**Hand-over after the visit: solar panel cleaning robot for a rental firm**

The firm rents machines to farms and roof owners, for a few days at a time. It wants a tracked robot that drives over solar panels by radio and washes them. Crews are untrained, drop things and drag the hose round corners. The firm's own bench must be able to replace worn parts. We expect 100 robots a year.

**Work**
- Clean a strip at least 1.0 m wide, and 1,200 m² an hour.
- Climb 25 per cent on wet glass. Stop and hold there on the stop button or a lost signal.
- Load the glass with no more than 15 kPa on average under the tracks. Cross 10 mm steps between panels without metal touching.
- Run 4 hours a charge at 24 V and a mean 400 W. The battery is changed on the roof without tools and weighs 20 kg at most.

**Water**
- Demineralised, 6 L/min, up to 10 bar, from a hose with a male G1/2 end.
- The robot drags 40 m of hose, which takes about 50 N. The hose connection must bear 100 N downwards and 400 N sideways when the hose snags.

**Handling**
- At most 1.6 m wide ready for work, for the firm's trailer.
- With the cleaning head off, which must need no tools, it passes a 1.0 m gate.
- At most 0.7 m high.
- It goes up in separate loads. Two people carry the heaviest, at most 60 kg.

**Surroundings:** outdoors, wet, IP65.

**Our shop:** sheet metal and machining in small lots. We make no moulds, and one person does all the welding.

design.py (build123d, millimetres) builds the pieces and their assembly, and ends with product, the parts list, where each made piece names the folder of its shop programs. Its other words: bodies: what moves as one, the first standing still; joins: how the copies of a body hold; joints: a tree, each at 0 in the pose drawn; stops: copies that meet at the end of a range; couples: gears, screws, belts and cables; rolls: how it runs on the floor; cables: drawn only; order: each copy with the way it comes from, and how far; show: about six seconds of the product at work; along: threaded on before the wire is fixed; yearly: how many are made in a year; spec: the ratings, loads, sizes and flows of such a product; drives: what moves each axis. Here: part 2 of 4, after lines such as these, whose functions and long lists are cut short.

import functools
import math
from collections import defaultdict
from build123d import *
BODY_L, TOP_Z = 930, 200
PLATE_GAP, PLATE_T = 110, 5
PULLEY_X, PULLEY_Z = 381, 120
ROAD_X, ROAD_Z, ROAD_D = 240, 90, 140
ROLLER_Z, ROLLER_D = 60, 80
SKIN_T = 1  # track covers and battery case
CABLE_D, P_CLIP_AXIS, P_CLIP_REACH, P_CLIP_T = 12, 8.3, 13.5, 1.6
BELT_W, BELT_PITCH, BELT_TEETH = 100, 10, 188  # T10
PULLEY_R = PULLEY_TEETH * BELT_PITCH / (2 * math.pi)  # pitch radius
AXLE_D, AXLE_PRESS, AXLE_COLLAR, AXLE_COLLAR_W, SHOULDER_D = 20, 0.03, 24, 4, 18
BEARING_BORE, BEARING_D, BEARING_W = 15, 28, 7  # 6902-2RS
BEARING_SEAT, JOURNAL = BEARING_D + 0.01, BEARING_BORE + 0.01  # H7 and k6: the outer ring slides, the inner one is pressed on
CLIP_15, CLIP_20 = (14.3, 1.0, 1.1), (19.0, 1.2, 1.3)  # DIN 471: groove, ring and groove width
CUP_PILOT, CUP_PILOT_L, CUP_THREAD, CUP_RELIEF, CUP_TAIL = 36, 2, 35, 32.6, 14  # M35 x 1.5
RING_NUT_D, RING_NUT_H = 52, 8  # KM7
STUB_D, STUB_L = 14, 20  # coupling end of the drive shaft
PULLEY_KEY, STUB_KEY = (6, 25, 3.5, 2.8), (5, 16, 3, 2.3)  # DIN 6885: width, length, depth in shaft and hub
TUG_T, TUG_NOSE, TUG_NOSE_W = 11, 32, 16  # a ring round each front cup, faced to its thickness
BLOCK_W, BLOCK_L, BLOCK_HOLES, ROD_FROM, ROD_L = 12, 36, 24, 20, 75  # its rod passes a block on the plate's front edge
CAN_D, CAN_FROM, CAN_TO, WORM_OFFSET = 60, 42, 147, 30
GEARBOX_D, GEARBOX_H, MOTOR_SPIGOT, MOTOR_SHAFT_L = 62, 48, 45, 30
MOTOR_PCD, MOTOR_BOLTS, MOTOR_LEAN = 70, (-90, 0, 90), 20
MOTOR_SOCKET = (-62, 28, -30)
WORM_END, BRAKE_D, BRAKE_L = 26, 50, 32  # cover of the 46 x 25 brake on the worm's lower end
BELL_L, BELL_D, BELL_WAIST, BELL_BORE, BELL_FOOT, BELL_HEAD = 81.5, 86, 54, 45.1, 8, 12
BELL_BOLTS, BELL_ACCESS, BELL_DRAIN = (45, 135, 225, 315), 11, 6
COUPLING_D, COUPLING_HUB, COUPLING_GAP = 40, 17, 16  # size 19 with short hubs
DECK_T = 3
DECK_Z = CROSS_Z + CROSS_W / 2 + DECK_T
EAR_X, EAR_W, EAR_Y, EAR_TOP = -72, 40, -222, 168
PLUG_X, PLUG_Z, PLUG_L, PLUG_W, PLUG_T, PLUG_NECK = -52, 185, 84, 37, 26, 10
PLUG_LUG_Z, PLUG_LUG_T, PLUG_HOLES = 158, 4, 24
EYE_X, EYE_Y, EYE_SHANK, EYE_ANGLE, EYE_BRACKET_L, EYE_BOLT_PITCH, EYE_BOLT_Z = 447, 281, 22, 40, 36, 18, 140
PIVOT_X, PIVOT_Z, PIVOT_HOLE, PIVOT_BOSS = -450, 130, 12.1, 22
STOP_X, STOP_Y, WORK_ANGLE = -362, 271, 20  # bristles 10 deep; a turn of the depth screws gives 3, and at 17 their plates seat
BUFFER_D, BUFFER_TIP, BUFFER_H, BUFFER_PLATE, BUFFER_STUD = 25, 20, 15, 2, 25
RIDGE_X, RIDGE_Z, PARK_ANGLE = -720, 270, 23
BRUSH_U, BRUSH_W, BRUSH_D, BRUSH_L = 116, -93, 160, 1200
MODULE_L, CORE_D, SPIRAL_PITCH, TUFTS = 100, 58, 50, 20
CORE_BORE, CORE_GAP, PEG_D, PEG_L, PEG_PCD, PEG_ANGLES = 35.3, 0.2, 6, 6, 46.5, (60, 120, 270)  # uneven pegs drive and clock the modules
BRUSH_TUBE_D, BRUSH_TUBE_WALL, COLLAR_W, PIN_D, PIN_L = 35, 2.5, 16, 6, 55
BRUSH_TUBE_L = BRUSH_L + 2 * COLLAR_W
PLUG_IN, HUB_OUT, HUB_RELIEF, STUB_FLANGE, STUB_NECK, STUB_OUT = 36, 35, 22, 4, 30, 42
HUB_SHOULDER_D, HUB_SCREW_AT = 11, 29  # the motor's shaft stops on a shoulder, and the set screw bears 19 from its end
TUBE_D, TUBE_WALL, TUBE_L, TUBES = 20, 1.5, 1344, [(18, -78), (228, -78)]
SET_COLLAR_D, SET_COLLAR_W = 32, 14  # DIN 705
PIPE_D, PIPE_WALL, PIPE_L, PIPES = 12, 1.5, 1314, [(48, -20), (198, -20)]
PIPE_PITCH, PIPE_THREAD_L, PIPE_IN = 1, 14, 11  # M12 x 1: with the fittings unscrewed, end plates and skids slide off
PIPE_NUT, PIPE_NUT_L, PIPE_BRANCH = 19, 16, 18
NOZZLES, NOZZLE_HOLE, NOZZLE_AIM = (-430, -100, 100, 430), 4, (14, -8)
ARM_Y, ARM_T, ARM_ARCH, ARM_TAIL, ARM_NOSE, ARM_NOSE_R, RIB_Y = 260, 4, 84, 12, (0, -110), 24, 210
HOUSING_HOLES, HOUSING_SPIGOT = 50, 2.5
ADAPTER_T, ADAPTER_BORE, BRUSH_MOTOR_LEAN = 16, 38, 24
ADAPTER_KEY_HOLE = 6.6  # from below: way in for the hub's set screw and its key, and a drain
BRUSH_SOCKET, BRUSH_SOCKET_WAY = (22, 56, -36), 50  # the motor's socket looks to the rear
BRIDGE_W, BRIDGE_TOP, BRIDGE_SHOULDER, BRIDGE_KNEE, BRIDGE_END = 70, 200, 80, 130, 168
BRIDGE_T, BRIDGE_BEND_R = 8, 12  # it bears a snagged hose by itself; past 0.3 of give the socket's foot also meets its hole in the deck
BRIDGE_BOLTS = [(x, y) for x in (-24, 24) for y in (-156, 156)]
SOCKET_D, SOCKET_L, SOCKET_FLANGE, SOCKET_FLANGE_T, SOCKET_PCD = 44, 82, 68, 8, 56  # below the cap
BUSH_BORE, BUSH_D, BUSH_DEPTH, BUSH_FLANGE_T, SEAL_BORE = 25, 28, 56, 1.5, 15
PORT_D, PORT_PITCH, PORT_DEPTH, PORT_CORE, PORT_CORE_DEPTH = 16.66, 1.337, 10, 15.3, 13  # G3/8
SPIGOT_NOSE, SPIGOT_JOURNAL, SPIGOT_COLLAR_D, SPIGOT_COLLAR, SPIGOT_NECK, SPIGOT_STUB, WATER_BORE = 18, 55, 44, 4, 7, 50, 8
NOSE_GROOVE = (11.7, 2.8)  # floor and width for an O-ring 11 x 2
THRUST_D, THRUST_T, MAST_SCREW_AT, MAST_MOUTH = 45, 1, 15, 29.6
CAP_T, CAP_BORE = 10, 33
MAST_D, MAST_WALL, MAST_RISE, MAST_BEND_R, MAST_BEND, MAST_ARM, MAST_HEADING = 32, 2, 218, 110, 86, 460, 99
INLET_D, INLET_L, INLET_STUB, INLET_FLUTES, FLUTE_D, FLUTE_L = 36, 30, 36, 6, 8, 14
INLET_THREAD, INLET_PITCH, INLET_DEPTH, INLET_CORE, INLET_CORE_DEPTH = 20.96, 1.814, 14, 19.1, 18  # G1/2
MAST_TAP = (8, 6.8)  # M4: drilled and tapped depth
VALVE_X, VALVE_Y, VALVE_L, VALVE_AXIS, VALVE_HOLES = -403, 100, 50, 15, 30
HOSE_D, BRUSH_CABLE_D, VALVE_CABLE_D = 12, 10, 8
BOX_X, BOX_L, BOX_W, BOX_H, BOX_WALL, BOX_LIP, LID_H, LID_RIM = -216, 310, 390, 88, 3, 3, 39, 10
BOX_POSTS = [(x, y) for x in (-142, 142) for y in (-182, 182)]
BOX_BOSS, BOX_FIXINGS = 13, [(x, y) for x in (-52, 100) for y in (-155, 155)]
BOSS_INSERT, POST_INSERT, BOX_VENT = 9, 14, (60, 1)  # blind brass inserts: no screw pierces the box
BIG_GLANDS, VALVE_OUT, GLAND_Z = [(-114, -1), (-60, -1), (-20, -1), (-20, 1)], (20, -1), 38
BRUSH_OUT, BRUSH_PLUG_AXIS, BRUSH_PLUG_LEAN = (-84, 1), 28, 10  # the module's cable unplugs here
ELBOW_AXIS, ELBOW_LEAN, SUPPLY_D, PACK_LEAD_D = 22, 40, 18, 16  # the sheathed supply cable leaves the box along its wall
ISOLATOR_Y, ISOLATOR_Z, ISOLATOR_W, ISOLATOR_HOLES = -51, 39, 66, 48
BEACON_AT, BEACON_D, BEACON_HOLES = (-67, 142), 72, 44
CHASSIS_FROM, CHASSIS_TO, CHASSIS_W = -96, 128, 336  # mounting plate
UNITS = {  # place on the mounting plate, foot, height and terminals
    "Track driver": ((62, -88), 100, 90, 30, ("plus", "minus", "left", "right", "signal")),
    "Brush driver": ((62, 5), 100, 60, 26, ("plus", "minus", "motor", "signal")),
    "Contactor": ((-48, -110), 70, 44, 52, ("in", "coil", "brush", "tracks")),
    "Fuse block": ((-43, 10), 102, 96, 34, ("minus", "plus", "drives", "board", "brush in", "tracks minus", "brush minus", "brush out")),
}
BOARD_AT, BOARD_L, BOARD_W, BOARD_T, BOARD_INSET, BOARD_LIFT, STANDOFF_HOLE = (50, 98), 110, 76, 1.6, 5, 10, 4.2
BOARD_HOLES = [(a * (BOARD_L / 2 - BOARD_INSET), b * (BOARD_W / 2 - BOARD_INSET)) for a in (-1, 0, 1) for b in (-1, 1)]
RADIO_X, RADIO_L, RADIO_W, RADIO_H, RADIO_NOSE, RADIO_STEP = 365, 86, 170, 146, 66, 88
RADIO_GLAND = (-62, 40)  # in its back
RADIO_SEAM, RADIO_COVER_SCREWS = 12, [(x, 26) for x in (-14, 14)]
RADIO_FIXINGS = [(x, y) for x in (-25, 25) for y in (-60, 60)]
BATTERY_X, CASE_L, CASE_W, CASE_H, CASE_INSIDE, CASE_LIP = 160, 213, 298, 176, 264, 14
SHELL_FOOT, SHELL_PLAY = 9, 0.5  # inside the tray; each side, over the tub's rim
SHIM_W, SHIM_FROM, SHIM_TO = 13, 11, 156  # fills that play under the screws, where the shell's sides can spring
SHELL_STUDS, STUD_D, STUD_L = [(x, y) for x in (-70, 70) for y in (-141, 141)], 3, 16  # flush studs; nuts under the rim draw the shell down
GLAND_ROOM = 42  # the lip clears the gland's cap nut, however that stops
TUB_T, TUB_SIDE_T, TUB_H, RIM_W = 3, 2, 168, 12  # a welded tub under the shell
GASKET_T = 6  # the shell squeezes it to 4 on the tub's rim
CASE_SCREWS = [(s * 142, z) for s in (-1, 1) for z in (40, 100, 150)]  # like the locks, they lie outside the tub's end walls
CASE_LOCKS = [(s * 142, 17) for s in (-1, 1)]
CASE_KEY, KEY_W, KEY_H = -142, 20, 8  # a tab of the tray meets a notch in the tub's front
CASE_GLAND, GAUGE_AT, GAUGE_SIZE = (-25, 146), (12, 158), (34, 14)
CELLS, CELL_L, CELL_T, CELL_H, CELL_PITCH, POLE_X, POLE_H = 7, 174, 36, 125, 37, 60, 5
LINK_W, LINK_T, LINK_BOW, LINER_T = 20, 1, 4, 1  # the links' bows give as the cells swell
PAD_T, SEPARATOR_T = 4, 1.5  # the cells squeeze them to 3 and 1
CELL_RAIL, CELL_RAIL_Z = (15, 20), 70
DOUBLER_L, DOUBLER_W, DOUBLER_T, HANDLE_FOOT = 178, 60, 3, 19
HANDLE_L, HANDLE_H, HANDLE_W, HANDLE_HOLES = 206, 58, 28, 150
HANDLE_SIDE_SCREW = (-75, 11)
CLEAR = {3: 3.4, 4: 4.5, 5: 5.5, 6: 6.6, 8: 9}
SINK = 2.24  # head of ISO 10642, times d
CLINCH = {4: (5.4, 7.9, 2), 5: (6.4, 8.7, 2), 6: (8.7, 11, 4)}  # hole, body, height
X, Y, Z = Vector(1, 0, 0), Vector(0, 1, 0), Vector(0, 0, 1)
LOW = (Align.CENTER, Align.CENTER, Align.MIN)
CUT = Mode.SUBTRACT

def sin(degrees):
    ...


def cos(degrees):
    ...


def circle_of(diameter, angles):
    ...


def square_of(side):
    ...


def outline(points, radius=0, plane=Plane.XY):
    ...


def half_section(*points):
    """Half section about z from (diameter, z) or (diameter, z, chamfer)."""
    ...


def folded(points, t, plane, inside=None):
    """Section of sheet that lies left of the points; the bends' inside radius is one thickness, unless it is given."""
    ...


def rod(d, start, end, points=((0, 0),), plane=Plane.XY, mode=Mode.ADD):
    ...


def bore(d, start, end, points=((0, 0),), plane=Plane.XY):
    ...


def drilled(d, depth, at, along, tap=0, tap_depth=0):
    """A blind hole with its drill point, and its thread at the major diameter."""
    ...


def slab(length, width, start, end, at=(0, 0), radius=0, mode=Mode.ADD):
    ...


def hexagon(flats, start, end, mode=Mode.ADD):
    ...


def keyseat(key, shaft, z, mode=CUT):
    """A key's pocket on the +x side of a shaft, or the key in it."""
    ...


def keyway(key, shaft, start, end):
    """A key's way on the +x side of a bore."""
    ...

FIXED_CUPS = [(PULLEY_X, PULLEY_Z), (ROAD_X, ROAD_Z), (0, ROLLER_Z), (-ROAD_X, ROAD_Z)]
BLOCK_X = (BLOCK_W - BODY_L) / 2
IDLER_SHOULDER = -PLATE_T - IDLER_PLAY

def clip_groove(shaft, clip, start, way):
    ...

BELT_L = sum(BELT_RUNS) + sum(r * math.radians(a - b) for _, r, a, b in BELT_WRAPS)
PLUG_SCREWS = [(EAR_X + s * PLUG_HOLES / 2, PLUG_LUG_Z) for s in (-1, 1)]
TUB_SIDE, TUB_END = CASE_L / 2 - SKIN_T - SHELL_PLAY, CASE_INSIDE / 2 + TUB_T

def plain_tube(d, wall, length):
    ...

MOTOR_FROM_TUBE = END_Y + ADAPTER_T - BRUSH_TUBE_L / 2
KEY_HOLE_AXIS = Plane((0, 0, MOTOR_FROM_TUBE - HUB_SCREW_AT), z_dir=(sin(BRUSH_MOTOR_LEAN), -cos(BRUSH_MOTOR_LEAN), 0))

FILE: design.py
def make_motor_adapter():
    """z runs from the gearbox to the end plate."""
    end = ADAPTER_T + HOUSING_SPIGOT
    with BuildPart() as adapter:
        revolve(half_section(
            (BELL_BORE, 0, 0.5), (BELL_D, 0, 0.5), (BELL_D, ADAPTER_T, 0.5), (MOTOR_SPIGOT, ADAPTER_T), (MOTOR_SPIGOT, end, 0.5),
            (ADAPTER_BORE, end, 0.5), (ADAPTER_BORE, 4), (BELL_BORE, 4)))
        bore(6, 0, ADAPTER_T, circle_of(MOTOR_PCD, MOTOR_BOLTS + BELL_BOLTS))  # M6, for the motor and from the end plate
        bore(ADAPTER_KEY_HOLE, 0, BELL_D, plane=KEY_HOLE_AXIS)
    return adapter.part


PIN_AT = (BRUSH_L + COLLAR_W) / 2
PLUG_D = BRUSH_TUBE_D - 2 * BRUSH_TUBE_WALL - 0.2


def make_brush_tube():
    with BuildPart() as tube:
        plain_tube(BRUSH_TUBE_D, BRUSH_TUBE_WALL, BRUSH_TUBE_L)
        bore(PIN_D, -BRUSH_TUBE_D, BRUSH_TUBE_D, [(0, -PIN_AT), (0, PIN_AT)], Plane.YZ)
    return tube.part


PEGS, PEG_HOLE = circle_of(PEG_PCD, PEG_ANGLES), PEG_D + 0.4


def make_brush_collar():
    with BuildPart() as collar:
        revolve(half_section((BRUSH_TUBE_D + 0.2, 0, 0.5), (CORE_D, 0, 0.5), (CORE_D, COLLAR_W, 0.5), (BRUSH_TUBE_D + 0.2, COLLAR_W, 0.5)))
        bore(PIN_D, -CORE_D, CORE_D, [(0, COLLAR_W / 2)], Plane.YZ)
        bore(PEG_HOLE, 0, COLLAR_W, PEGS)
    return collar.part


def make_brush_stub():
    end = (JOURNAL, STUB_OUT, 0.8)
    with BuildPart() as stub:
        revolve(half_section(
            (0, -PLUG_IN), (PLUG_D, -PLUG_IN, 1), (PLUG_D, 0), (BRUSH_TUBE_D, 0), (BRUSH_TUBE_D, STUB_FLANGE, 0.5), (SHOULDER_D, STUB_FLANGE),
            (SHOULDER_D, STUB_NECK, 0.3), (JOURNAL, STUB_NECK), end, (0, STUB_OUT)))
        clip_groove(BEARING_BORE, CLIP_15, STUB_NECK + BEARING_W, 1)
        bore(PIN_D, -PLUG_D, PLUG_D, [(0, -COLLAR_W / 2)], Plane.YZ)
    return stub.part


HUB_SHOULDER = MOTOR_FROM_TUBE - MOTOR_SHAFT_L


def make_brush_hub():
    with BuildPart() as hub:
        revolve(half_section(
            (HUB_RELIEF, -PLUG_IN, 0.5), (PLUG_D, -PLUG_IN, 1), (PLUG_D, 0), (BRUSH_TUBE_D, 0), (BRUSH_TUBE_D, HUB_OUT, 0.5),
            (STUB_D, HUB_OUT, 0.5), (STUB_D, HUB_SHOULDER), (HUB_SHOULDER_D, HUB_SHOULDER), (HUB_SHOULDER_D, 0), (HUB_RELIEF, 0)))
        keyway(STUB_KEY, STUB_D, 0, HUB_OUT)
        bore(PIN_D, -PLUG_D, PLUG_D, [(0, -COLLAR_W / 2)], Plane.YZ)
        bore(6, 0, -BRUSH_TUBE_D, [(0, HUB_SCREW_AT)], Plane.XZ)  # M6
    return hub.part


def make_brush_module():
    """A core with tufts in a spiral; it slides on the tube, and its pegs enter the next one."""
    turns, root, tip, end = MODULE_L // SPIRAL_PITCH, CORE_D / 2 - 1, math.sqrt(BRUSH_D ** 2 / 4 - 10 ** 2), MODULE_L - CORE_GAP
    with BuildPart() as tuft:  # one solid for the bristles of a tuft
        loft([outline([(-b, -h), (b, -h), (b, h), (-b, h)], plane=Plane.YZ.offset(r)) for r, b, h in ((root, 3, 3), (tip, 10, 17))], ruled=True)
    with BuildPart() as module:
        revolve(half_section((CORE_BORE, 0, 1), (CORE_D, 0), (CORE_D, end), (CORE_BORE, end, 1)))
        with Locations(*[Location((0, 0, (k + 0.5) * SPIRAL_PITCH / TUFTS), (0, 0, 360 * k / TUFTS)) for k in range(turns * TUFTS)]):
            add(tuft.part)
        bore(CORE_D + 1, -20, 0)
        bore(CORE_D + 1, end, end + 20)
        with Locations(*[(x, y, end) for x, y in PEGS]):
            Cone(PEG_D / 2, PEG_D / 2 - 0.3, PEG_L, align=LOW)
        bore(PEG_HOLE, 0, PEG_L + 1, PEGS)
    return module.part


# ================================================================ mast
SOCKET_BOLTS = circle_of(SOCKET_PCD, BELL_BOLTS)
STUB_FIT = MAST_D - 2 * MAST_WALL - 0.2  # room for the epoxy that seals both stubs in the tube


def make_mast_bridge():
    foot = DECK_Z + BRIDGE_T - BRIDGE_TOP
    half = [(BRIDGE_END, foot), (BRIDGE_KNEE, foot), (BRIDGE_SHOULDER, 0)]
    with BuildPart() as bridge:
        extrude(folded([*half, *[(-y, z) for y, z in half[::-1]]], BRIDGE_T, Plane.YZ, BRIDGE_BEND_R), BRIDGE_W / 2, both=True)
        bore(SOCKET_D + 0.5, -BRIDGE_T, 0)
        bore(CLEAR[5], -BRIDGE_T, 0, SOCKET_BOLTS)
        bore(7, foot - BRIDGE_T, foot, BRIDGE_BOLTS)
    return bridge.part


def make_mast_socket():
    top, floor = SOCKET_FLANGE_T, SOCKET_FLANGE_T - BUSH_DEPTH
    with BuildPart() as socket:
        revolve(half_section(
            (PORT_D, -SOCKET_L), (SOCKET_D, -SOCKET_L, 1), (SOCKET_D, 0), (SOCKET_FLANGE, 0, 0.5), (SOCKET_FLANGE, top, 0.5), (BUSH_D, top, 0.5),
            (BUSH_D, floor), (SEAL_BORE + 2, floor), (SEAL_BORE, floor - cos(30) / sin(30)), (SEAL_BORE, PORT_CORE_DEPTH - SOCKET_L),
            (PORT_CORE, PORT_CORE_DEPTH - SOCKET_L), (PORT_CORE, PORT_DEPTH - SOCKET_L), (PORT_D, PORT_DEPTH - SOCKET_L)))
        bore(CLEAR[5], 0, top, SOCKET_BOLTS)
    return socket.part


def seal_groove(d, groove, middle):
    floor, start, end = groove[0], middle - groove[1] / 2, middle + groove[1] / 2
    revolve(half_section((floor, start), (d + 1, start), (d + 1, end), (floor, end)), mode=CUT)


SPIGOT_TIP, SPIGOT_SEAT = -SPIGOT_JOURNAL - SPIGOT_NOSE, SPIGOT_COLLAR + SPIGOT_NECK
NOSE_SEAL = SPIGOT_TIP + 6


def make_mast_spigot():
    top, nose, journal = SPIGOT_SEAT + SPIGOT_STUB, SEAL_BORE - 0.4, BUSH_BORE - 0.1
    with BuildPart() as spigot:
        revolve(half_section(
            (WATER_BORE, SPIGOT_TIP), (nose, SPIGOT_TIP, 0.8), (nose, -SPIGOT_JOURNAL), (journal, -SPIGOT_JOURNAL, 1), (journal, 0), (SPIGOT_COLLAR_D, 0, 0.3),
            (SPIGOT_COLLAR_D, SPIGOT_COLLAR, 0.3), (MAST_D, SPIGOT_COLLAR), (MAST_D, SPIGOT_SEAT), (STUB_FIT, SPIGOT_SEAT), (STUB_FIT, top, 1), (WATER_BORE, top)))
        seal_groove(nose, NOSE_GROOVE, NOSE_SEAL)
        for s in (-1, 1):
            drilled(3.3, MAST_TAP[0], (0, s * STUB_FIT / 2, SPIGOT_SEAT + MAST_SCREW_AT), Y * -s, 4, MAST_TAP[1])
    return spigot.part


CAP_RECESS = BUSH_FLANGE_T + SPIGOT_COLLAR + THRUST_T + 0.3


def make_mast_cap():
    with BuildPart() as cap:
        revolve(half_section((THRUST_D + 1, 0, 0.5), (SOCKET_FLANGE, 0, 0.5), (SOCKET_FLANGE, CAP_T, 1), (CAP_BORE, CAP_T, 0.5), (CAP_BORE, CAP_RECESS), (THRUST_D + 1, CAP_RECESS)))
        bore(CLEAR[5], 0, CAP_T, SOCKET_BOLTS)
    return cap.part


MAST_WAY = Vector(sin(MAST_BEND), 0, cos(MAST_BEND))
MAST_KNEE = Vector(MAST_BEND_R * (1 - cos(MAST_BEND)), 0, MAST_RISE + MAST_BEND_R * sin(MAST_BEND))
MAST_TIP = MAST_KNEE + MAST_WAY * MAST_ARM


def make_mast_tube():
    with BuildPart() as tube:
        with BuildLine() as path:
            Line((0, 0, 0), (0, 0, MAST_RISE))
            TangentArc((0, 0, MAST_RISE), MAST_KNEE, tangent=Z)
            Line(MAST_KNEE, MAST_TIP)
        with BuildSketch():
            Circle(MAST_D / 2)
            Circle(MAST_D / 2 - MAST_WALL, mode=CUT)
        sweep(path=path.line)
        tip = MAST_TIP - MAST_WAY * MAST_SCREW_AT
        bore(CLEAR[4], -MAST_D, MAST_D, [(0, MAST_SCREW_AT), (tip.X, tip.Z)], Plane.XZ)
        with Locations(Plane.XY, Plane(MAST_TIP, z_dir=-MAST_WAY)):  # leads the stubs in
            Cone(MAST_MOUTH / 2, 0, MAST_MOUTH / 2, align=LOW, mode=CUT)
    return tube.part


FLUTES = circle_of(INLET_D + FLUTE_D - 4, range(0, 360, 360 // INLET_FLUTES))


def make_hose_inlet():
    with BuildPart() as inlet:
        revolve(half_section(
            (WATER_BORE, -INLET_STUB), (STUB_FIT, -INLET_STUB, 1), (STUB_FIT, 0), (INLET_D, 0, 0.5), (INLET_D, INLET_L, 1.5), (INLET_THREAD, INLET_L),
            (INLET_THREAD, INLET_L - INLET_DEPTH), (INLET_CORE, INLET_L - INLET_DEPTH), (INLET_CORE, INLET_L - INLET_CORE_DEPTH),
            (WATER_BORE, INLET_L - INLET_CORE_DEPTH)))
        bore(FLUTE_D, INLET_L - FLUTE_L, INLET_L, FLUTES)
        for s in (-1, 1):
            drilled(3.3, MAST_TAP[0], (0, s * STUB_FIT / 2, -MAST_SCREW_AT), Y * -s, 4, MAST_TAP[1])
    return inlet.part


# ================================================================ battery and control
TUB_IN = TUB_SIDE - TUB_SIDE_T


def make_battery_base():
    """Floor and end walls of the tub."""
    section = [(-TUB_END, TUB_H), (-TUB_END, 0), (TUB_END, 0), (TUB_END, TUB_H)]
    with BuildPart() as base:
        extrude(folded(section, TUB_T, Plane.YZ), TUB_IN, both=True)
        for s in (-1, 1):  # M25, for the gland and the vent
            bore(25.5, 0, s * CASE_W, [(s * CASE_GLAND[0], CASE_GLAND[1])], Plane.XZ)
    return base.part


def tub_side():
    """Drawn in y and z; its lower edge stands 1 above the floor's underside, for the weld."""
    slab(CASE_W, TUB_H - 1, 0, TUB_SIDE_T, (0, (TUB_H + 1) / 2), 1)
    bore(CLINCH[4][0], 0, TUB_SIDE_T, CASE_SCREWS)


def gauge_window(play, plane, depth):
    with BuildSketch(plane) as window:
        with Locations(GAUGE_AT):
            RectangleRounded(GAUGE_SIZE[0] + play, GAUGE_SIZE[1] + play, 3)
    extrude(window.sketch, depth, mode=CUT)


def make_battery_front():
    with BuildPart() as front:
        tub_side()
        gauge_window(0.4, Plane.XY, TUB_SIDE_T)
        slab(KEY_W, 2 * (KEY_H + 2), 0, TUB_SIDE_T, (CASE_KEY - 4, 0), 2, CUT)
    return front.part


def make_battery_back():
    with BuildPart() as back:
        tub_side()
        bore(CLINCH[5][0], 0, TUB_SIDE_T, CASE_LOCKS)
    return back.part


def pack_frame(margin, t):
    """A frame round the tub's mouth."""
    length = 2 * (TUB_IN - RIM_W)
    slab(length + 2 * (RIM_W + margin), CASE_INSIDE + 2 * (RIM_W + margin), 0, t, radius=2)
    slab(length, CASE_INSIDE, 0, t, radius=3, mode=CUT)


def make_battery_rim():
    with BuildPart() as rim:
        pack_frame(TUB_SIDE_T, TUB_T)
        bore(STUD_D + 1.5, 0, TUB_T, SHELL_STUDS)
    return rim.part


def make_battery_gasket():
    with BuildPart() as gasket:
        pack_frame(0, GASKET_T)
        for x, y in SHELL_STUDS:
            slab(6, 10, 0, GASKET_T, (x, y + math.copysign(3, y)), 2, CUT)
    return gasket.part


HANDLE_SCREWS = [(0, s * HANDLE_HOLES / 2) for s in (-1, 1)]


def make_battery_shell():
    """A lip at each end stiffens the top over the gasket."""
    side, top, t = CASE_L / 2, CASE_H, SKIN_T
    with BuildPart() as shell:
        extrude(folded([(side, SHELL_FOOT), (side, top), (-side, top), (-side, SHELL_FOOT)], t, Plane.XZ), CASE_W / 2, both=True)
        for s in (-1, 1):
            slab(2 * TUB_IN - 1, 8, top - t, top, (0, s * CASE_W / 2), mode=CUT)
            lip = [(CASE_W / 2, top - CASE_LIP), (CASE_W / 2, top), (CASE_W / 2 - 10, top)]
            extrude(folded(lip, t, Plane((0, 0, 0), Y * s, X * s)), TUB_IN - 2, both=True)
        bore(CLEAR[4], -CASE_L, CASE_L, CASE_SCREWS, Plane.YZ)
        bore(CLEAR[6], 0, CASE_L, CASE_LOCKS, Plane.YZ)
        bore(CLEAR[6], top - t, top, HANDLE_SCREWS)
        bore(STUD_D, top - t, top, SHELL_STUDS)
        bore(GLAND_ROOM, 0, CASE_W, [CASE_GLAND], Plane.XZ)
        gauge_window(1, Plane.YZ, -CASE_L)
    return shell.part


SHIM_Y = CASE_SCREWS[-1][0]


def make_shell_shim():
    with BuildPart() as shim:
        slab(SHIM_W, SHIM_TO - SHIM_FROM, 0, SHELL_PLAY, (0, (SHIM_FROM + SHIM_TO) / 2), 2)
        for d, screws in ((CLEAR[4], CASE_SCREWS), (CLEAR[6], CASE_LOCKS)):
            bore(d, 0, SHELL_PLAY, [(0, z) for y, z in screws if y == SHIM_Y])
    return shim.part


def make_handle_doubler():
    """Carries a screw of the handle across to the shell's two folds."""
    with BuildPart() as doubler:
        slab(DOUBLER_L, DOUBLER_W, 0, DOUBLER_T, radius=5)
        bore(CLEAR[6], 0, DOUBLER_T)
    return doubler.part


def make_cell_liner():
    """Insulates the cells' cans from the floor."""
    with BuildPart() as liner:
        slab(CELL_L + 6, CASE_INSIDE - 2 * TUB_T, 0, LINER_T, radius=5)
    return liner.part


def make_cell_link():
    half = [(-(CELL_PITCH + LINK_W) / 2, 0), (-9, 0), (-4, LINK_BOW)]
    with BuildPart() as link:
        extrude(folded([*half, *[(-y, z) for y, z in half[::-1]]], LINK_T, Plane.YZ), LINK_W / 2, both=True)
        bore(CLEAR[6], 0, LINK_T, [(0, s * CELL_PITCH / 2) for s in (-1, 1)])
    return link.part


def cell_foam(t):
    with BuildPart() as pad:
        slab(CELL_L, CELL_H - 10, 0, t, radius=5)
    return pad.part


def make_cell_pad():
    return cell_foam(PAD_T)


def make_cell_separator():
    """Insulates one can from the next, and gives as they swell."""
    return cell_foam(SEPARATOR_T)


CELL_RAIL_L = CASE_INSIDE - 14


def make_cell_rail():
    """Keeps the cells off a side wall."""
    with BuildPart() as rail:
        slab(*CELL_RAIL, -CELL_RAIL_L / 2, CELL_RAIL_L / 2)
    return rail.part


def unit_feet(name):
    _, length, width, *_ = UNITS[name]
    return [(s * (length / 2 - 6), s * (width / 2 - 8)) for s in (-1, 1)]


def unit_terminals(name):
    _, length, width, _, names = UNITS[name]
    return {n: ((k + 0.5 - len(names) / 2) * (length - 30) / len(names), 7 - width / 2) for k, n in enumerate(names)}


UNIT_SCREWS = [(at[0] + x, at[1] + y) for name, (at, *_) in UNITS.items() for x, y in unit_feet(name)]
BOARD_SCREWS = [(BOARD_AT[0] + x, BOARD_AT[1] + y) for x, y in BOARD_HOLES]


def make_mounting_plate():
    with BuildPart() as plate:
        slab(CHASSIS_TO - CHASSIS_FROM, CHASSIS_W, 0, DECK_T, ((CHASSIS_TO + CHASSIS_FROM) / 2, 0), 6)
        bore(CLEAR[5], 0, DECK_T, BOX_FIXINGS)
        bore(4, 0, DECK_T, UNIT_SCREWS)  # M4
        bore(STANDOFF_HOLE, 0, DECK_T, BOARD_SCREWS)
    return plate.part


def make_control_board():
    with BuildPart() as board:
        slab(BOARD_L, BOARD_W, 0, BOARD_T)
        bore(3.2, 0, BOARD_T, BOARD_HOLES)
    return board.part


# ================================================================ bought units
WORM = Plane((-WORM_OFFSET, 0, -CAN_D / 2), X, Y)
TRACK_MOUTH, BRUSH_MOUTH = Plane(MOTOR_SOCKET, z_dir=X), Plane(BRUSH_SOCKET, z_dir=(-cos(BRUSH_SOCKET_WAY), -sin(BRUSH_SOCKET_WAY), 0))


def gearmotor_case(socket):
    """Worm gearmotor: mounting face on z = 0, output to +z, can along +y. Its cable enters along the socket's z."""
    neck, can = CAN_FROM - 8, CAN_D - 0.4
    with BuildPart() as motor:
        rod(can, CAN_FROM, CAN_TO, plane=WORM)
        fillet(motor.edges().group_by(Axis.Y)[-1], 4)
        for seam in (CAN_FROM + 8, CAN_TO - 12):  # both end shields
            bore(CAN_D, seam, seam + 1, plane=WORM)
            rod(can - 1.6, seam, seam + 1, plane=WORM)
        rod(22, CAN_TO, CAN_TO + 11, plane=WORM)
        rod(8, CAN_TO, CAN_TO + 6, circle_of(42, (0, 180)), WORM)
        rod(CAN_D - 4, neck, CAN_FROM, plane=WORM)
        rod(28, -WORM_END, neck, plane=WORM)
        for a in (45, 135, 225):  # ribs under the can
            rib = Plane(WORM.origin, WORM.x_dir * cos(a) + WORM.y_dir * sin(a), WORM.x_dir * sin(a) - WORM.y_dir * cos(a))
            extrude(outline([(10, 0), (15, 0), (27, neck), (10, neck)], plane=rib), 1.5, both=True)
        rod(GEARBOX_D, -GEARBOX_H, 0)
        rod(MOTOR_SPIGOT, 0, 3)
        rod(44, -GEARBOX_H - 5, -GEARBOX_H)
        rod(14, -GEARBOX_H, 0, circle_of(MOTOR_PCD, MOTOR_BOLTS))
        rod(20, 0, 28, plane=socket)
        bore(14, 0, 10, plane=socket)
        bore(CLEAR[6], -GEARBOX_H, 0, circle_of(MOTOR_PCD, MOTOR_BOLTS))
        bore(STUB_D + 0.06, -42, 3)
        bore(30.2, -36.1, -23.9)
    return motor.part


def make_track_motor():
    case = gearmotor_case(TRACK_MOUTH)
    with BuildPart() as motor:
        rod(BRAKE_D, -WORM_END - BRAKE_L, -WORM_END, plane=WORM)
        fillet(motor.edges().group_by(Axis.Y)[0], 3)
        add(case)
    return motor.part


def make_brush_motor():
    case = gearmotor_case(BRUSH_MOUTH)
    with BuildPart() as motor:
        add(case)
        rod(18, -WORM_END - 8, -WORM_END, plane=WORM)
    return motor.part


def make_gearmotor_shaft():
    with BuildPart() as shaft:
        revolve(half_section((0, -41), (STUB_D - 0.02, -41), (STUB_D - 0.02, MOTOR_SHAFT_L, 0.5), (0, MOTOR_SHAFT_L)))
        rod(30, -36, -24)
        keyseat(STUB_KEY, STUB_D, MOTOR_SHAFT_L - 1.5 - STUB_KEY[1] / 2, Mode.ADD)
    return shaft.part


def sectors(middles, width, inner, start, end):
    for a in middles:
        side = Plane((0, 0, 0), (cos(a - width / 2), sin(a - width / 2), 0), (sin(a - width / 2), -cos(a - width / 2), 0))
        revolve(outline([(inner, start), (COUPLING_D / 2, start), (COUPLING_D / 2, end), (inner, end)], plane=side), Axis.Z, width)


def make_coupling_hub():
    with BuildPart() as hub:
        revolve(half_section((STUB_D, -COUPLING_HUB, 0.5), (COUPLING_D, -COUPLING_HUB, 0.5), (COUPLING_D, 0), (STUB_D, 0)))
        sectors((0, 120, 240), 30, 12, 0, COUPLING_GAP - 1)
        keyway(STUB_KEY, STUB_D, -COUPLING_HUB, 0)
        bore(5, 0, -COUPLING_D, [(0, -COUPLING_HUB / 2)], Plane.XZ)
    return hub.part


def make_coupling_spider():
    with BuildPart() as spider:
        rod(23, 0, COUPLING_GAP)
        sectors(range(30, 360, 60), 30, 11, 0, COUPLING_GAP)
        bore(19, 0, COUPLING_GAP)
    return spider.part


def make_bearing_inner():
    with BuildPart() as ring:
        revolve(half_section((BEARING_BORE, 0, 0.3), (19.2, 0), (19.2, BEARING_W), (BEARING_BORE, BEARING_W, 0.3)))
    return ring.part


def make_bearing_outer():
    with BuildPart() as ring:
        revolve(half_section((19.3, 0.3), (24.5, 0.3), (24.5, 0), (BEARING_D, 0, 0.3), (BEARING_D, BEARING_W, 0.3), (24.5, BEARING_W), (24.5, BEARING_W - 0.3), (19.3, BEARING_W - 0.3)))
    return ring.part


def make_circlip(clip, lug, back):
    inner, across = clip[0] / 2, 0.95 * lug
    with BuildPart() as ring:
        with BuildSketch():
            with Locations((0, 0.2 * back)):
                Circle(inner + 0.8 * back)
            with Locations((0, -0.6 * inner)):
                Rectangle(3 * across, inner + lug, align=(Align.CENTER, Align.MAX))
            Circle(inner + lug, mode=Mode.INTERSECT)
            Circle(inner, mode=CUT)
            Rectangle(across, inner + 2 * lug, align=(Align.CENTER, Align.MAX), mode=CUT)
            with Locations(*[(s * across, -math.sqrt((inner + lug / 2) ** 2 - across ** 2)) for s in (-1, 1)]):
                Circle(lug / 4.5, mode=CUT)
        extrude(amount=clip[1])
    return ring.part


def make_ring_nut():
    with BuildPart() as nut:
        revolve(half_section((CUP_THREAD, 0), (44, 0), (RING_NUT_D, 2), (RING_NUT_D, RING_NUT_H), (CUP_THREAD, RING_NUT_H)))
        with PolarLocations(RING_NUT_D / 2, 4, 45):
            Box(4, 5, RING_NUT_H, align=LOW, mode=CUT)
    return nut.part


def make_key(key):
    with BuildPart() as part:
        with BuildSketch(Plane.YZ):
            SlotOverall(key[1], key[0], rotation=90)
        extrude(amount=key[0])
    return part.part


def make_ring(inner, outer, high):
    with BuildPart() as ring:
        rod(outer, 0, high)
        bore(inner, 0, high)
    return ring.part


def make_set_collar():
    with BuildPart() as collar:
        revolve(half_section((TUBE_D + 0.04, 0, 0.5), (SET_COLLAR_D, 0, 0.8), (SET_COLLAR_D, SET_COLLAR_W, 0.8), (TUBE_D + 0.04, SET_COLLAR_W, 0.5)))
        bore(6, 0, SET_COLLAR_D, [(0, SET_COLLAR_W / 2)], Plane.YZ)
    return collar.part


def make_tube_plug():
    inside = TUBE_D - 2 * TUBE_WALL + 0.08
    with BuildPart() as plug:
        revolve(half_section((inside - 4, -12), (inside, -12, 1), (inside, 0), (TUBE_D - 1, 0), (TUBE_D - 1, 1.5, 0.8), (0, 1.5), (0, 0), (inside - 4, 0)))
    return plug.part


def make_spring_pin(d, length):
    with BuildPart() as pin:
        revolve(half_section((0.6 * d, -length / 2), (d, -length / 2, 0.1 * d), (d, length / 2, 0.1 * d), (0.6 * d, length / 2)))
    return pin.part


def make_flanged_bush():
    with BuildPart() as bush:
        revolve(half_section((BUSH_BORE, -15), (BUSH_D, -15, 0.6), (BUSH_D, 0), (35, 0), (35, BUSH_FLANGE_T), (BUSH_BORE, BUSH_FLANGE_T, 0.5)))
    return bush.part


def make_plain_bush():
    with BuildPart() as bush:
        revolve(half_section((BUSH_BORE, 0), (BUSH_D, 0, 0.6), (BUSH_D, 20), (BUSH_BORE, 20, 0.5)))
    return bush.part


def make_o_ring(inner, cord):
    with BuildPart() as ring:
        Torus((inner + cord) / 2, cord / 2)
    return ring.part

def make_eye_bolt():
    with BuildPart() as bolt:
        revolve(half_section((0, -EYE_SHANK), (8, -EYE_SHANK, 0.6), (8, 0), (20, 0), (20, 3), (14, 6), (0, 6)))
        with Locations(Location((0, 0, 18.2), (90, 0, 0))):
            Torus(14, 4)
    return bolt.part


def make_depth_screw():
    """Stud and plate of the buffer, whose tip lies on z = 0."""
    plate, top = BUFFER_H - BUFFER_PLATE, BUFFER_H + BUFFER_STUD
    with BuildPart() as screw:
        revolve(half_section((0, plate), (BUFFER_D, plate), (BUFFER_D, BUFFER_H), (8, BUFFER_H), (8, top, 0.6), (0, top)))
    return screw.part


def make_depth_buffer():
    with BuildPart() as buffer:
        Cone(BUFFER_TIP / 2, BUFFER_D / 2, BUFFER_H - BUFFER_PLATE, align=LOW)
    return buffer.part


def make_plunger_body(thread, length, pin, flats, head, **_):
    with BuildPart() as body:
        revolve(half_section((0, -length), (thread, -length, 0.9), (thread, 0), (0, 0)))
        hexagon(flats, 0, head)
        bore(pin + 0.06, -length, head)
    return body.part


def make_plunger_pin(length, pin, head, knob, knob_h, **_):
    foot, neck = head + 0.3, 0.62 * knob
    with BuildPart() as part:
        revolve(half_section(
            (0, -length - pin), (pin, -length - pin, 0.5), (pin, foot), (neck, foot), (neck, foot + 0.3 * knob_h), (knob, foot + 0.6 * knob_h),
            (knob, foot + 0.8 * knob_h), (neck, foot + knob_h), (0, foot + knob_h)))
    return part.part


def push_in(plane, start, end):
    """A socket for 12 mm tube along the plane's z, with its release collar."""
    rod(19, start, end - 3, plane=plane)
    rod(16, end - 3, end, plane=plane)


def pipe_nut():
    """The pipe comes from -z, and its end presses on the flat seal at z = 0."""
    hexagon(PIPE_NUT, -PIPE_IN, PIPE_NUT_L - PIPE_IN)
    bore(PIPE_D, -PIPE_IN, 0)


def make_pipe_elbow():
    """The body swivels on its nut; the hose leaves along +x."""
    branch = Plane((0, 0, PIPE_BRANCH), z_dir=X)
    with BuildPart() as elbow:
        push_in(branch, 0, 34)
        rod(15, 0, PIPE_BRANCH)
        rod(19, PIPE_BRANCH - 10, PIPE_BRANCH + 10)
        pipe_nut()
        bore(9, 0, PIPE_BRANCH + 5)
        bore(9, 0, 16, plane=branch)
        bore(HOSE_D + 0.2, 16, 34, plane=branch)
    return elbow.part


def make_pipe_cap():
    with BuildPart() as cap:
        pipe_nut()
        rod(15, 0, 8)
    return cap.part


def make_nozzle():
    """Clips on a pipe along z, with its sealing spigot in the pipe's hole, and sprays toward +x."""
    with BuildPart() as nozzle:
        rod(PIPE_D + 5, -7, 7)
        rod(10, 0, 16, plane=Plane.YZ)
        bore(PIPE_D, -7, 7)
        slab(20, PIPE_D - 1.5, -7, 7, (-10, 0), mode=CUT)
        rod(NOZZLE_HOLE, PIPE_D / 2 - PIPE_WALL, 8, plane=Plane.YZ)
        bore(2.5, 0, 13, plane=Plane.YZ)
        bore(1.2, 13, 16, plane=Plane.YZ)
    return nozzle.part


def port_stud():
    """G3/8 stud under a hexagon that seats on z = 0."""
    rod(PORT_D, -8, 0)
    hexagon(20, 0, 6)


def make_stud_elbow(body=19, high=18):
    """The hose leaves along +x; the larger body holds the strainer."""
    branch = Plane((0, 0, high), z_dir=X)
    with BuildPart() as elbow:
        port_stud()
        rod(body, 6, high + body / 2 + 1)
        push_in(branch, 0, 34)
        bore(9, -8, high + 5)
        bore(9, 0, 16, plane=branch)
        bore(HOSE_D + 0.2, 16, 34, plane=branch)
    return elbow.part


def make_hose_tee():
    branch = Plane((0, 0, 18), z_dir=X)
    with BuildPart() as tee:
        port_stud()
        push_in(Plane.XY, 6, 52)
        push_in(branch, 0, 34)
        for plane, start in ((Plane.XY.offset(18), -26), (branch, 0)):
            bore(9, start, 16, plane=plane)
            bore(HOSE_D + 0.2, 16, 34, plane=plane)
    return tee.part


def make_water_valve():
    way = Plane((0, 0, VALVE_AXIS), z_dir=Y)
    with BuildPart() as valve:
        slab(30, VALVE_L, 0, 2 * VALVE_AXIS, radius=3)
        slab(30, 34, 2 * VALVE_AXIS, 60, radius=8)
        bore(9, -VALVE_L / 2, VALVE_L / 2, plane=way)
        for s in (-1, 1):
            bore(PORT_D, s * (VALVE_L / 2 - 10), s * VALVE_L / 2, plane=way)
        bore(5, 0, 6, [(0, s * VALVE_HOLES / 2) for s in (-1, 1)])
        bore(VALVE_CABLE_D + 0.5, 10, 17, plane=Plane((0, 0, 50), z_dir=-Y))
    return valve.part


BOX_HOLES = [(25, BIG_GLANDS), (20, [BRUSH_OUT]), (16, [VALVE_OUT]), (12, [BOX_VENT])]


def make_control_box():
    """Box and lid are ordered ready drilled."""
    with BuildPart() as box:
        slab(BOX_L, BOX_W, 0, BOX_H, radius=9)
        slab(BOX_L + 2 * BOX_LIP, BOX_W + 2 * BOX_LIP, BOX_H - 7, BOX_H, radius=10)
        slab(BOX_L - 2 * BOX_WALL, BOX_W - 2 * BOX_WALL, BOX_WALL, BOX_H, radius=6, mode=CUT)
        rod(22, BOX_WALL, BOX_H, BOX_POSTS)
        rod(16, BOX_WALL, BOX_BOSS, BOX_FIXINGS)
        bore(5, BOX_H - POST_INSERT, BOX_H, BOX_POSTS)
        bore(5, 0, POST_INSERT, BOX_POSTS)
        bore(5, BOX_BOSS - BOSS_INSERT, BOX_BOSS, BOX_FIXINGS)
        for d, glands in BOX_HOLES:
            for x, s in glands:
                bore(d + 0.3, 0, -s * BOX_W, [(x, GLAND_Z)], Plane.XZ)
        bore(12, 0, -BOX_L, [(ISOLATOR_Y, ISOLATOR_Z)], Plane.YZ)
        bore(CLEAR[4], 0, -BOX_L, [(ISOLATOR_Y + y, ISOLATOR_Z + z) for y, z in square_of(ISOLATOR_HOLES)], Plane.YZ)
    return box.part


BEACON_SCREWS = [(BEACON_AT[0] + s * BEACON_HOLES / 2, BEACON_AT[1]) for s in (-1, 1)]


def make_control_box_lid():
    def corners(inset):
        return [(a * (BOX_L / 2 - inset), b * (BOX_W / 2 - inset)) for a, b in ((-1, -1), (1, -1), (1, 1), (-1, 1))]

    with BuildPart() as lid:
        loft([outline(corners(inset), 9, Plane.XY.offset(z)) for inset, z in ((1, LID_RIM), (5, LID_H))], ruled=True)
        fillet(lid.faces().sort_by(Axis.Z)[-1].edges(), 4)
        for x, y in BOX_POSTS:  # each screw sits in an open corner
            slab(44, 44, LID_RIM, LID_H, (x + math.copysign(10, x), y + math.copysign(10, y)), 11, CUT)
        slab(BOX_L + 2 * BOX_LIP, BOX_W + 2 * BOX_LIP, 0, LID_RIM, radius=10)
        slab(BOX_L - 16, BOX_W - 56, 0, LID_H - BOX_WALL, radius=4, mode=CUT)
        slab(BOX_L - 56, BOX_W - 16, 0, LID_H - BOX_WALL, radius=4, mode=CUT)
        bore(CLEAR[5], 0, LID_RIM, BOX_POSTS)
        bore(CLEAR[4], 0, LID_H, BEACON_SCREWS)
        bore(10, 0, LID_H, [BEACON_AT])
    return lid.part


def make_beacon_base():
    with BuildPart() as base:
        revolve(half_section((8, 0), (BEACON_D, 0), (BEACON_D, 13, 2), (8, 13)))
        bore(4, 0, 9, circle_of(BEACON_HOLES, (0, 180)))
    return base.part


def make_beacon_lens():
    with BuildPart() as lens:
        Cone(31, 28, 24, align=LOW)
        fillet(lens.edges().group_by(Axis.Z)[-1], 9)
        rod(4, 0, 9, circle_of(60, range(0, 360, 20)))
        bore(44, 0, 18)
    return lens.part


def make_isolator_plate():
    with BuildPart() as plate:
        slab(ISOLATOR_W, ISOLATOR_W, 0, 8, radius=5)
        rod(56, 8, 15)
        bore(8.2, 0, 15)
        bore(CLEAR[4], 0, 15, square_of(ISOLATOR_HOLES))
        bore(8, 4, 15, square_of(ISOLATOR_HOLES))
    return plate.part


def make_isolator_knob():
    with BuildPart() as knob:
        revolve(half_section((0, 15), (58, 15), (58, 22, 2), (0, 22)))
        slab(16, 56, 22, 38, radius=7)
        fillet(knob.faces().sort_by(Axis.Z)[-1].edges(), 4)
        rod(8, -20, 15)
        bore(7, 15, 22, circle_of(42, (-35, 0, 35)))  # for padlocks
        bore(5, 15, 22, circle_of(59, range(15, 360, 30)))
    return knob.part


def make_isolator_body():
    with BuildPart() as body:
        slab(58, 58, -52, 0, radius=3)
        bore(4, -12, 0, square_of(ISOLATOR_HOLES))
        bore(8.1, -18, 0)
    return body.part


def make_gland(thread, flats, high, cable):
    with BuildPart() as gland:
        rod(thread, -9, 0)
        hexagon(flats, 0, 6)
        rod(thread + 1, 6, 10)
        hexagon(flats, 10, high - 8)
        with Locations((0, 0, high - 8)):
            Cone(flats / 2 - 0.5, cable / 2 + 3, 8, align=LOW)
        bore(cable + 0.5, -9, high)
    return gland.part


def make_vent(thread, flats):
    with BuildPart() as vent:
        rod(thread, -9, 0)
        hexagon(flats, 0, 4)
        rod(flats - 1, 4, 7.5)
        bore(thread - 6, -9, 4)
    return vent.part


def make_p_clip():
    """Band and liner in one; the screw stands on the origin, and the cable runs along y."""
    cable = Plane((P_CLIP_REACH, 0, P_CLIP_AXIS), X, Y)
    with BuildPart() as clip:
        slab(P_CLIP_REACH + 6, 12, 0, P_CLIP_T, (P_CLIP_REACH / 2 - 3, 0), 3)
        rod(2 * P_CLIP_AXIS - 0.2, -7.2, 7.2, plane=cable)
        bore(CABLE_D, -7.2, 7.2, plane=cable)
        bore(5.3, 0, P_CLIP_T)
    return clip.part


def make_elbow_gland(thread, flats, cable):
    """The cable leaves along +x; the seal closes on its sheath."""
    branch = Plane((0, 0, ELBOW_AXIS), z_dir=X)
    with BuildPart() as elbow:
        rod(thread, -9, 0)
        hexagon(flats, 0, 6)
        rod(thread, 6, ELBOW_AXIS + (thread + 1) / 2)
        fillet(elbow.edges().group_by(Axis.Z)[-1], 8)
        rod(thread - 1, 0, 34, plane=branch)
        rod(thread + 2, 20, 34, plane=branch)
        bore(thread - 7, -9, ELBOW_AXIS + cable / 2)
        bore(cable - 1, 0, 16, plane=branch)
        bore(cable + 0.5, 16, 34, plane=branch)
    return elbow.part


def make_brush_socket():
    """Its five keyed contacts aren't drawn"""
    with BuildPart() as socket:
        revolve(half_section((0, -10), (20, -10, 0.8), (20, 4), (18, 4), (18, 14, 0.6), (0, 14)))
        hexagon(24, 0, 4)
        bore(8, -10, -4)
    return socket.part


def make_brush_plug():
    """Its ring screws on the socket; the cable leaves along +x."""
    branch = Plane((0, 0, BRUSH_PLUG_AXIS), z_dir=X)
    with BuildPart() as plug:
        rod(20, 16, BRUSH_PLUG_AXIS + 11)
        fillet(plug.edges().group_by(Axis.Z)[-1], 6)
        revolve(half_section((18, 5, 0.6), (25, 5, 0.6), (25, 17, 0.6), (0, 17), (0, 14), (18, 14)))
        rod(18, 0, 34, plane=branch)
        rod(21, 22, 34, plane=branch)
        bore(BRUSH_CABLE_D + 0.5, 16, 34, plane=branch)
    return plug.part


def make_cable_tie(tie, width, high, sheet=0):
    """Drawn shut round a bundle that runs along y and lies on z = 0, and round the sheet under it."""
    strap, t, head, head_h = tie
    with BuildPart() as band:
        with BuildSketch(Plane.XZ):
            with Locations((0, -sheet)):
                Rectangle(width, high + sheet, align=(Align.CENTER, Align.MIN))
            fillet(vertices().filter_by(lambda v: v.Y > 0 or not sheet), high / 2 - 0.5)
            inside = faces()[0]
            offset(amount=t)
            add(inside, mode=CUT)
        extrude(amount=strap / 2, both=True)
        slab(head, head, high, high + head_h, radius=1.5)
    return band.part


def make_unit(name):
    """A cased unit on a foot plate, with a row of terminals along -y."""
    _, length, width, high, _ = UNITS[name]
    with BuildPart() as unit:
        slab(length, width, 0, 3, radius=3)
        slab(length - 26, width - 14, 3, high, (0, 7), 2)
        slab(length - 30, 14, 3, 18, (0, 7 - width / 2))
        bore(6, 14, 18, list(unit_terminals(name).values()))
        bore(CLEAR[4], 0, 3, unit_feet(name))
    return unit.part


def make_radio_receiver():
    front = -RADIO_L / 2
    side = [(front, 0), (-front, 0), (-front, RADIO_STEP - 6), (front + RADIO_NOSE + 6, RADIO_STEP + 8), (front + RADIO_NOSE - 2, RADIO_H), (front + 2, RADIO_H)]
    with BuildPart() as radio:
        extrude(outline(side, 5, Plane.XZ), RADIO_W / 2, both=True)
        fillet([e for f in radio.faces().filter_by(Axis.Y) for e in f.edges()], 3)
        slab(RADIO_L + 2, RADIO_W + 2, RADIO_SEAM, RADIO_SEAM + 2, mode=CUT)  # seam between foot and hood
        slab(RADIO_L - 3, RADIO_W - 3, RADIO_SEAM, RADIO_SEAM + 2, radius=3)
        for s in (-1, 1):  # the hood's sunk screws
            wall = Plane.XZ.offset(s * RADIO_W / 2)
            bore(8, 0, -s * 2, RADIO_COVER_SCREWS, wall)
            rod(6, -s * 0.3, -s * 2, RADIO_COVER_SCREWS, wall)
        bore(5, 0, 10, RADIO_FIXINGS)
        bore(20, RADIO_L / 2 - 10, RADIO_L / 2, [RADIO_GLAND], Plane.YZ)
    return radio.part


PLUG_AXIS = Plane((0, 0, PLUG_T / 2), z_dir=X)
LATCH_PEG, LATCH_AT, LATCH_TOP = 4, 9, (-6, 32)


def plug_half(s, width, cable):
    """A housing with its gland and latch peg on the side s of the parting; its keyed contacts aren't drawn"""
    body, end = PLUG_L / 2 - PLUG_NECK, PLUG_L / 2
    extrude(outline([(0, -PLUG_W / 2), (s * body, -width / 2), (s * body, width / 2), (0, PLUG_W / 2)], 2), PLUG_T, dir=Z)
    rod(cable + 6, s * body, s * end, plane=PLUG_AXIS)
    bore(cable + 0.5, s * body, s * end, plane=PLUG_AXIS)
    rod(LATCH_PEG, -2.5, PLUG_T + 2.5, [(s * LATCH_AT, 0)])


def make_battery_socket():
    low = PLUG_LUG_Z - PLUG_Z - 7
    with BuildPart() as socket:
        plug_half(-1, PLUG_W, SUPPLY_D)
        slab(EAR_W - 4, -low - PLUG_W / 2 + 4, 0, PLUG_LUG_T, (EAR_X - PLUG_X, (low - PLUG_W / 2 + 4) / 2), 2)
        bore(CLEAR[3], 0, PLUG_LUG_T, [(x - PLUG_X, z - PLUG_Z) for x, z in PLUG_SCREWS])
    return socket.part


def make_battery_plug():
    with BuildPart() as plug:
        plug_half(1, PLUG_T, PACK_LEAD_D)
    return plug.part


def make_plug_latch():
    """A bail that turns on the socket's pegs and hooks over the plug's."""
    with BuildPart() as latch:
        with BuildSketch(Plane.XY.offset(-1.7), Plane.XY.offset(PLUG_T + 0.2)):
            SlotCenterToCenter(2 * LATCH_AT, LATCH_PEG + 4)
            SlotCenterPoint(((LATCH_AT + LATCH_TOP[0]) / 2, LATCH_TOP[1] / 2), LATCH_TOP, 4)
        extrude(amount=1.5)
        rod(3, -1.7, PLUG_T + 1.7, [LATCH_TOP])
        bore(LATCH_PEG + 0.1, -2, PLUG_T + 2, [(s * LATCH_AT, 0) for s in (-1, 1)])
    return latch.part


def make_cell():
    poles = [(s * POLE_X, 0) for s in (-1, 1)]
    with BuildPart() as cell:
        slab(CELL_L, CELL_T, 0, CELL_H, radius=3)
        rod(16, CELL_H, CELL_H + POLE_H, poles)
        bore(6, CELL_H + POLE_H - 9, CELL_H + POLE_H, poles)
        slab(30, 14, CELL_H - 0.5, CELL_H, radius=6, mode=CUT)  # burst vent
    return cell.part


def make_cell_terminal():
    with BuildPart() as lug:
        rod(14, 0, LINK_T)
        slab(22, 8, 0, LINK_T, (11, 0))
        slab(10, 8, 0, 8, (17, 0))
        bore(CLEAR[6], 0, LINK_T)
    return lug.part


def make_pole_screw():
    """Its captive conical washer is drawn pressed flat, on z = 0."""
    with BuildPart() as screw:
        revolve(half_section((0, -8.5), (6, -8.5, 0.6), (6, 0), (14, 0), (14, 1.5), (10, 1.5), (10, 7.5, 0.6), (0, 7.5)))
        hexagon(5, 4.2, 7.5, CUT)
    return screw.part


def make_block(length, width, high):
    with BuildPart() as block:
        slab(length, width, 0, high, radius=3)
    return block.part


def make_charge_gauge():
    """Its flange is bonded inside the tub's wall, and its face lies flush outside."""
    with BuildPart() as gauge:
        slab(*GAUGE_SIZE, 0, TUB_SIDE_T, radius=3)
        slab(GAUGE_SIZE[0] + 8, GAUGE_SIZE[1] + 5, -6, 0, radius=3)
    return gauge.part


def make_battery_handle():
    foot, top = HANDLE_L / 2, HANDLE_H
    half = [(foot, 0), (foot, 16), (foot - 14, 18), (foot - 32, top)]
    hand = [(-46, -10), (46, -10), (46, top - 22), (-46, top - 22)]
    with BuildPart() as handle:
        extrude(outline([*half, *[(-y, z) for y, z in half[::-1]]], 3, Plane.YZ), HANDLE_W / 2, both=True)
        extrude(outline(hand, 6, Plane.YZ), HANDLE_W, both=True, mode=CUT)
        chamfer([e for f in handle.faces().filter_by(Axis.X) for e in f.edges()], 1.5)
        bore(CLEAR[6], 0, top, HANDLE_SCREWS)
        bore(12, HANDLE_FOOT, top, HANDLE_SCREWS)
        bore(5, -HANDLE_W / 2, 9 - HANDLE_W / 2, [HANDLE_SIDE_SCREW], Plane.YZ)
    return handle.part


# ================================================================ standard fasteners
KEY_SIZE = {3: 2.5, 4: 3, 5: 4, 6: 5}
FLATS = {3: 5.5, 4: 7, 5: 8, 6: 10, 8: 13, 12: 18, 16: 22, 20: 30, 25: 30}


def make_screw(standard, d, length):
    with BuildPart() as screw:
        shank = [(0, -length), (d, -length, min(0.6, 0.12 * d))]
        if standard == "ISO4762":
            head = {3: 5.5, 4: 7, 5: 8.5, 6: 10}[d]
            revolve(half_section(*shank, (d, 0), (head, 0), (head, d, 0.1 * d), (0, d)))
            hexagon(KEY_SIZE[d], 0.45 * d, d, CUT)
        elif standard == "ISO7380":
            head, high = {4: 7.6, 5: 9.5, 6: 10.5}[d], 0.55 * d
            revolve(half_section(*shank, (d, 0), (head, 0), (head, 0.15 * high), (0.9 * head, 0.45 * high), (0.7 * head, 0.8 * high), (0.48 * head, high), (0, high)))
            hexagon(KEY_SIZE[d - 1], 0.4 * high, high, CUT)
        elif standard == "ISO10642":
            revolve(half_section(*shank, (d, -0.62 * d), (SINK * d, 0), (0, 0)))
            hexagon(KEY_SIZE[d - 1], -0.44 * d, 0, CUT)
        elif standard == "ISO4026":
            revolve(half_section(*shank, (d, 0), (0, 0)))
            hexagon(d / 2, -0.39 * length, 0, CUT)
        elif standard == "ISO4017":
            revolve(half_section(*shank, (d, 0), (0, 0)))
            hexagon(FLATS[d], 0, 4)
        elif standard == "ROD":
            revolve(half_section(*shank, (d, 0), (0, 0)))
        else:  # knurled thumb screw, DIN 464
            revolve(half_section(*shank, (d, 0), (2 * d, 0), (2 * d, 1.5 * d), (4 * d, 1.5 * d, 0.5), (4 * d, 2.3 * d, 0.5), (0, 2.3 * d)))
    return screw.part


def make_nut(d, high, insert=0):
    with BuildPart() as nut:
        hexagon(FLATS[d], 0, high)
        if insert:
            rod(0.92 * FLATS[d], high, high + insert)
        bore(d, 0, high + insert)
    return nut.part


def make_dome_nut():
    with BuildPart() as nut:
        rod(9.5, 0, 12)
        fillet(nut.edges().group_by(Axis.Z)[-1], 4.5)
        hexagon(FLATS[6], 0, 4.8)
        bore(6, 0, 7.2)
    return nut.part


def make_clinch_nut(d):
    """The sheet flows into the shank's undercut; it is drawn as a plain press fit"""
    shank, body, high = CLINCH[d]
    with BuildPart() as nut:
        revolve(half_section((d, -0.9), (shank, -0.9), (shank, 0), (body, 0), (body, high), (d, high)))
    return nut.part


def make_clinch_stud():
    """Its head lies flush in the sheet's face at z = 0; it is drawn as a plain press fit"""
    with BuildPart() as stud:
        revolve(half_section((0, 0), (STUD_D, 0), (STUD_D, STUD_L, 0.36), (0, STUD_L)))
    return stud.part


# ================================================================ where each copy goes, and in which order
places, bodies, joins = defaultdict(list), {"frame": []}, []


def at(point, z=Z, x=None):
    return Location(Plane(Vector(point), x_dir=x, z_dir=z))


def fit(steps, piece, spots, travel=30, way=Z, body="frame", on=None, join=None, via=()):
    """Adds copies of a piece. They come in by the moves via, then along way in the piece's own axes; on and join say what holds them."""
    names, ways = [], defaultdict(list)
    for spot in spots:
        places[piece].append(spot)
        names.append(f"{piece}-{len(places[piece])}")
        ways[tuple(round(v, 5) + 0.0 for v in (spot * Location(way)).position - spot.position)].append(names[-1])
    bodies.setdefault(body, []).extend(names)
    if steps is not None:
        for direction, group in ways.items():
            moves = {"path": [list(move) for move in (Vector(direction) * travel, *via)]} if via else {"from": list(direction), "travel": travel}
            steps.append({"put": group, **moves})
    if join:
        joins.extend([name, other, join] for name, other in zip(names, on if isinstance(on, list) else [on] * len(names)))
    return names


def bring(steps, name, group, way, travel):
    """Builds a group aside and puts it in."""
    steps += [{"group": name, "steps": group}, {"put": ["@" + name], "from": list(way), "travel": travel}]


def together(steps, names, way, travel):
    steps.append({"put": names, "from": list(way), "travel": travel})


def bearing(steps, spot, body, shaft, seat_body="frame"):
    """Pressed on its shaft by the inner ring and clipped; the outer ring slides into its seat later."""
    rings = fit(None, "Bearing inner ring", [spot], body=body, on=shaft, join="press") + fit(None, "Bearing outer ring", [spot], body=seat_body)
    together(steps, rings, (spot * Location(Z)).position - spot.position, 40)
    fit(steps, "Circlip 15", [spot * Pos(0, 0, BEARING_W + 0.05)], 30, body=body)


def gearmotor(steps, name, spot, turned, body, on):
    parts = fit(None, name, [spot], body=on) + fit(None, name + " shaft", [turned], body=body)
    together(steps, parts, Z, 10)
    return parts


AXLES = [("drive", PULLEY_X, PULLEY_Z, "Track pulley"), ("rear wheel", ROAD_X, ROAD_Z, "Road wheel"), ("middle roller", 0, ROLLER_Z, "Middle roller"),
         ("front wheel", -ROAD_X, ROAD_Z, "Road wheel"), ("idler", -PULLEY_X, PULLEY_Z, "Track pulley")]
SIDES = {"left": -1, "right": 1}
MESH = math.degrees(-PULLEY_X % (BELT_L / BELT_TEETH) / PULLEY_R)  # a pulley's first groove past its top
WASHER_T = 1.6
REST_ANGLE = PARK_ANGLE - WORK_ANGLE
STOP_Z = PIVOT_Z + ARM_TAIL / cos(REST_ANGLE) - (STOP_X - BUFFER_TIP / 2 - PIVOT_X) * math.tan(math.radians(REST_ANGLE))  # the buffer's tip
order, joints, couples, drives, wheels, motor_places = [], [], [], [], [], {}


def upright(s, outer, t):
    """A plate drawn in x and z, whose outboard face lies so far from the robot's middle."""
    return at((0, s * outer + (s < 0) * t, 0), -Y, X)


def dress_plate(steps, face, out):
    """Bearing cups and tensioner on a plate whose outside lies at y = face and looks along out.

    A lock nut ahead of the plate's edge, where a socket fits, draws the front cup along its slot against the belt's pull.
    """
    front, block = at((-PULLEY_X, face, PULLEY_Z), out, -X), at((BLOCK_X, face, PULLEY_Z), out, X)
    cups = [at((x, face, z), out, X) for x, z in FIXED_CUPS]
    fit(steps, "Bearing cup", cups)
    fit(steps, "Tension block", [block])
    fit(steps, "Screw M4x16 countersunk, thread lock", [block * Pos(0, k * BLOCK_HOLES / 2, BLOCK_W) for k in (-1, 1)], 20)
    fit(steps, "Tension tug", [front])
    fit(steps, "Idler cup", [front], 40)
    fit(steps, "Ring nut, thread lock", [*[cup * at((0, 0, -PLATE_T), -Z, X) for cup in cups], front * at((0, 0, IDLER_SHOULDER), -Z, X)], 20)
    fit(steps, "Tension rod, thread lock", [front * at((ROD_FROM + ROD_L, 0, TUG_T / 2), X, Y)], ROD_L)
    fit(steps, "Lock nut M6", [front * at((BODY_L / 2 - PULLEY_X, 0, TUG_T / 2), X, Y)], 15)
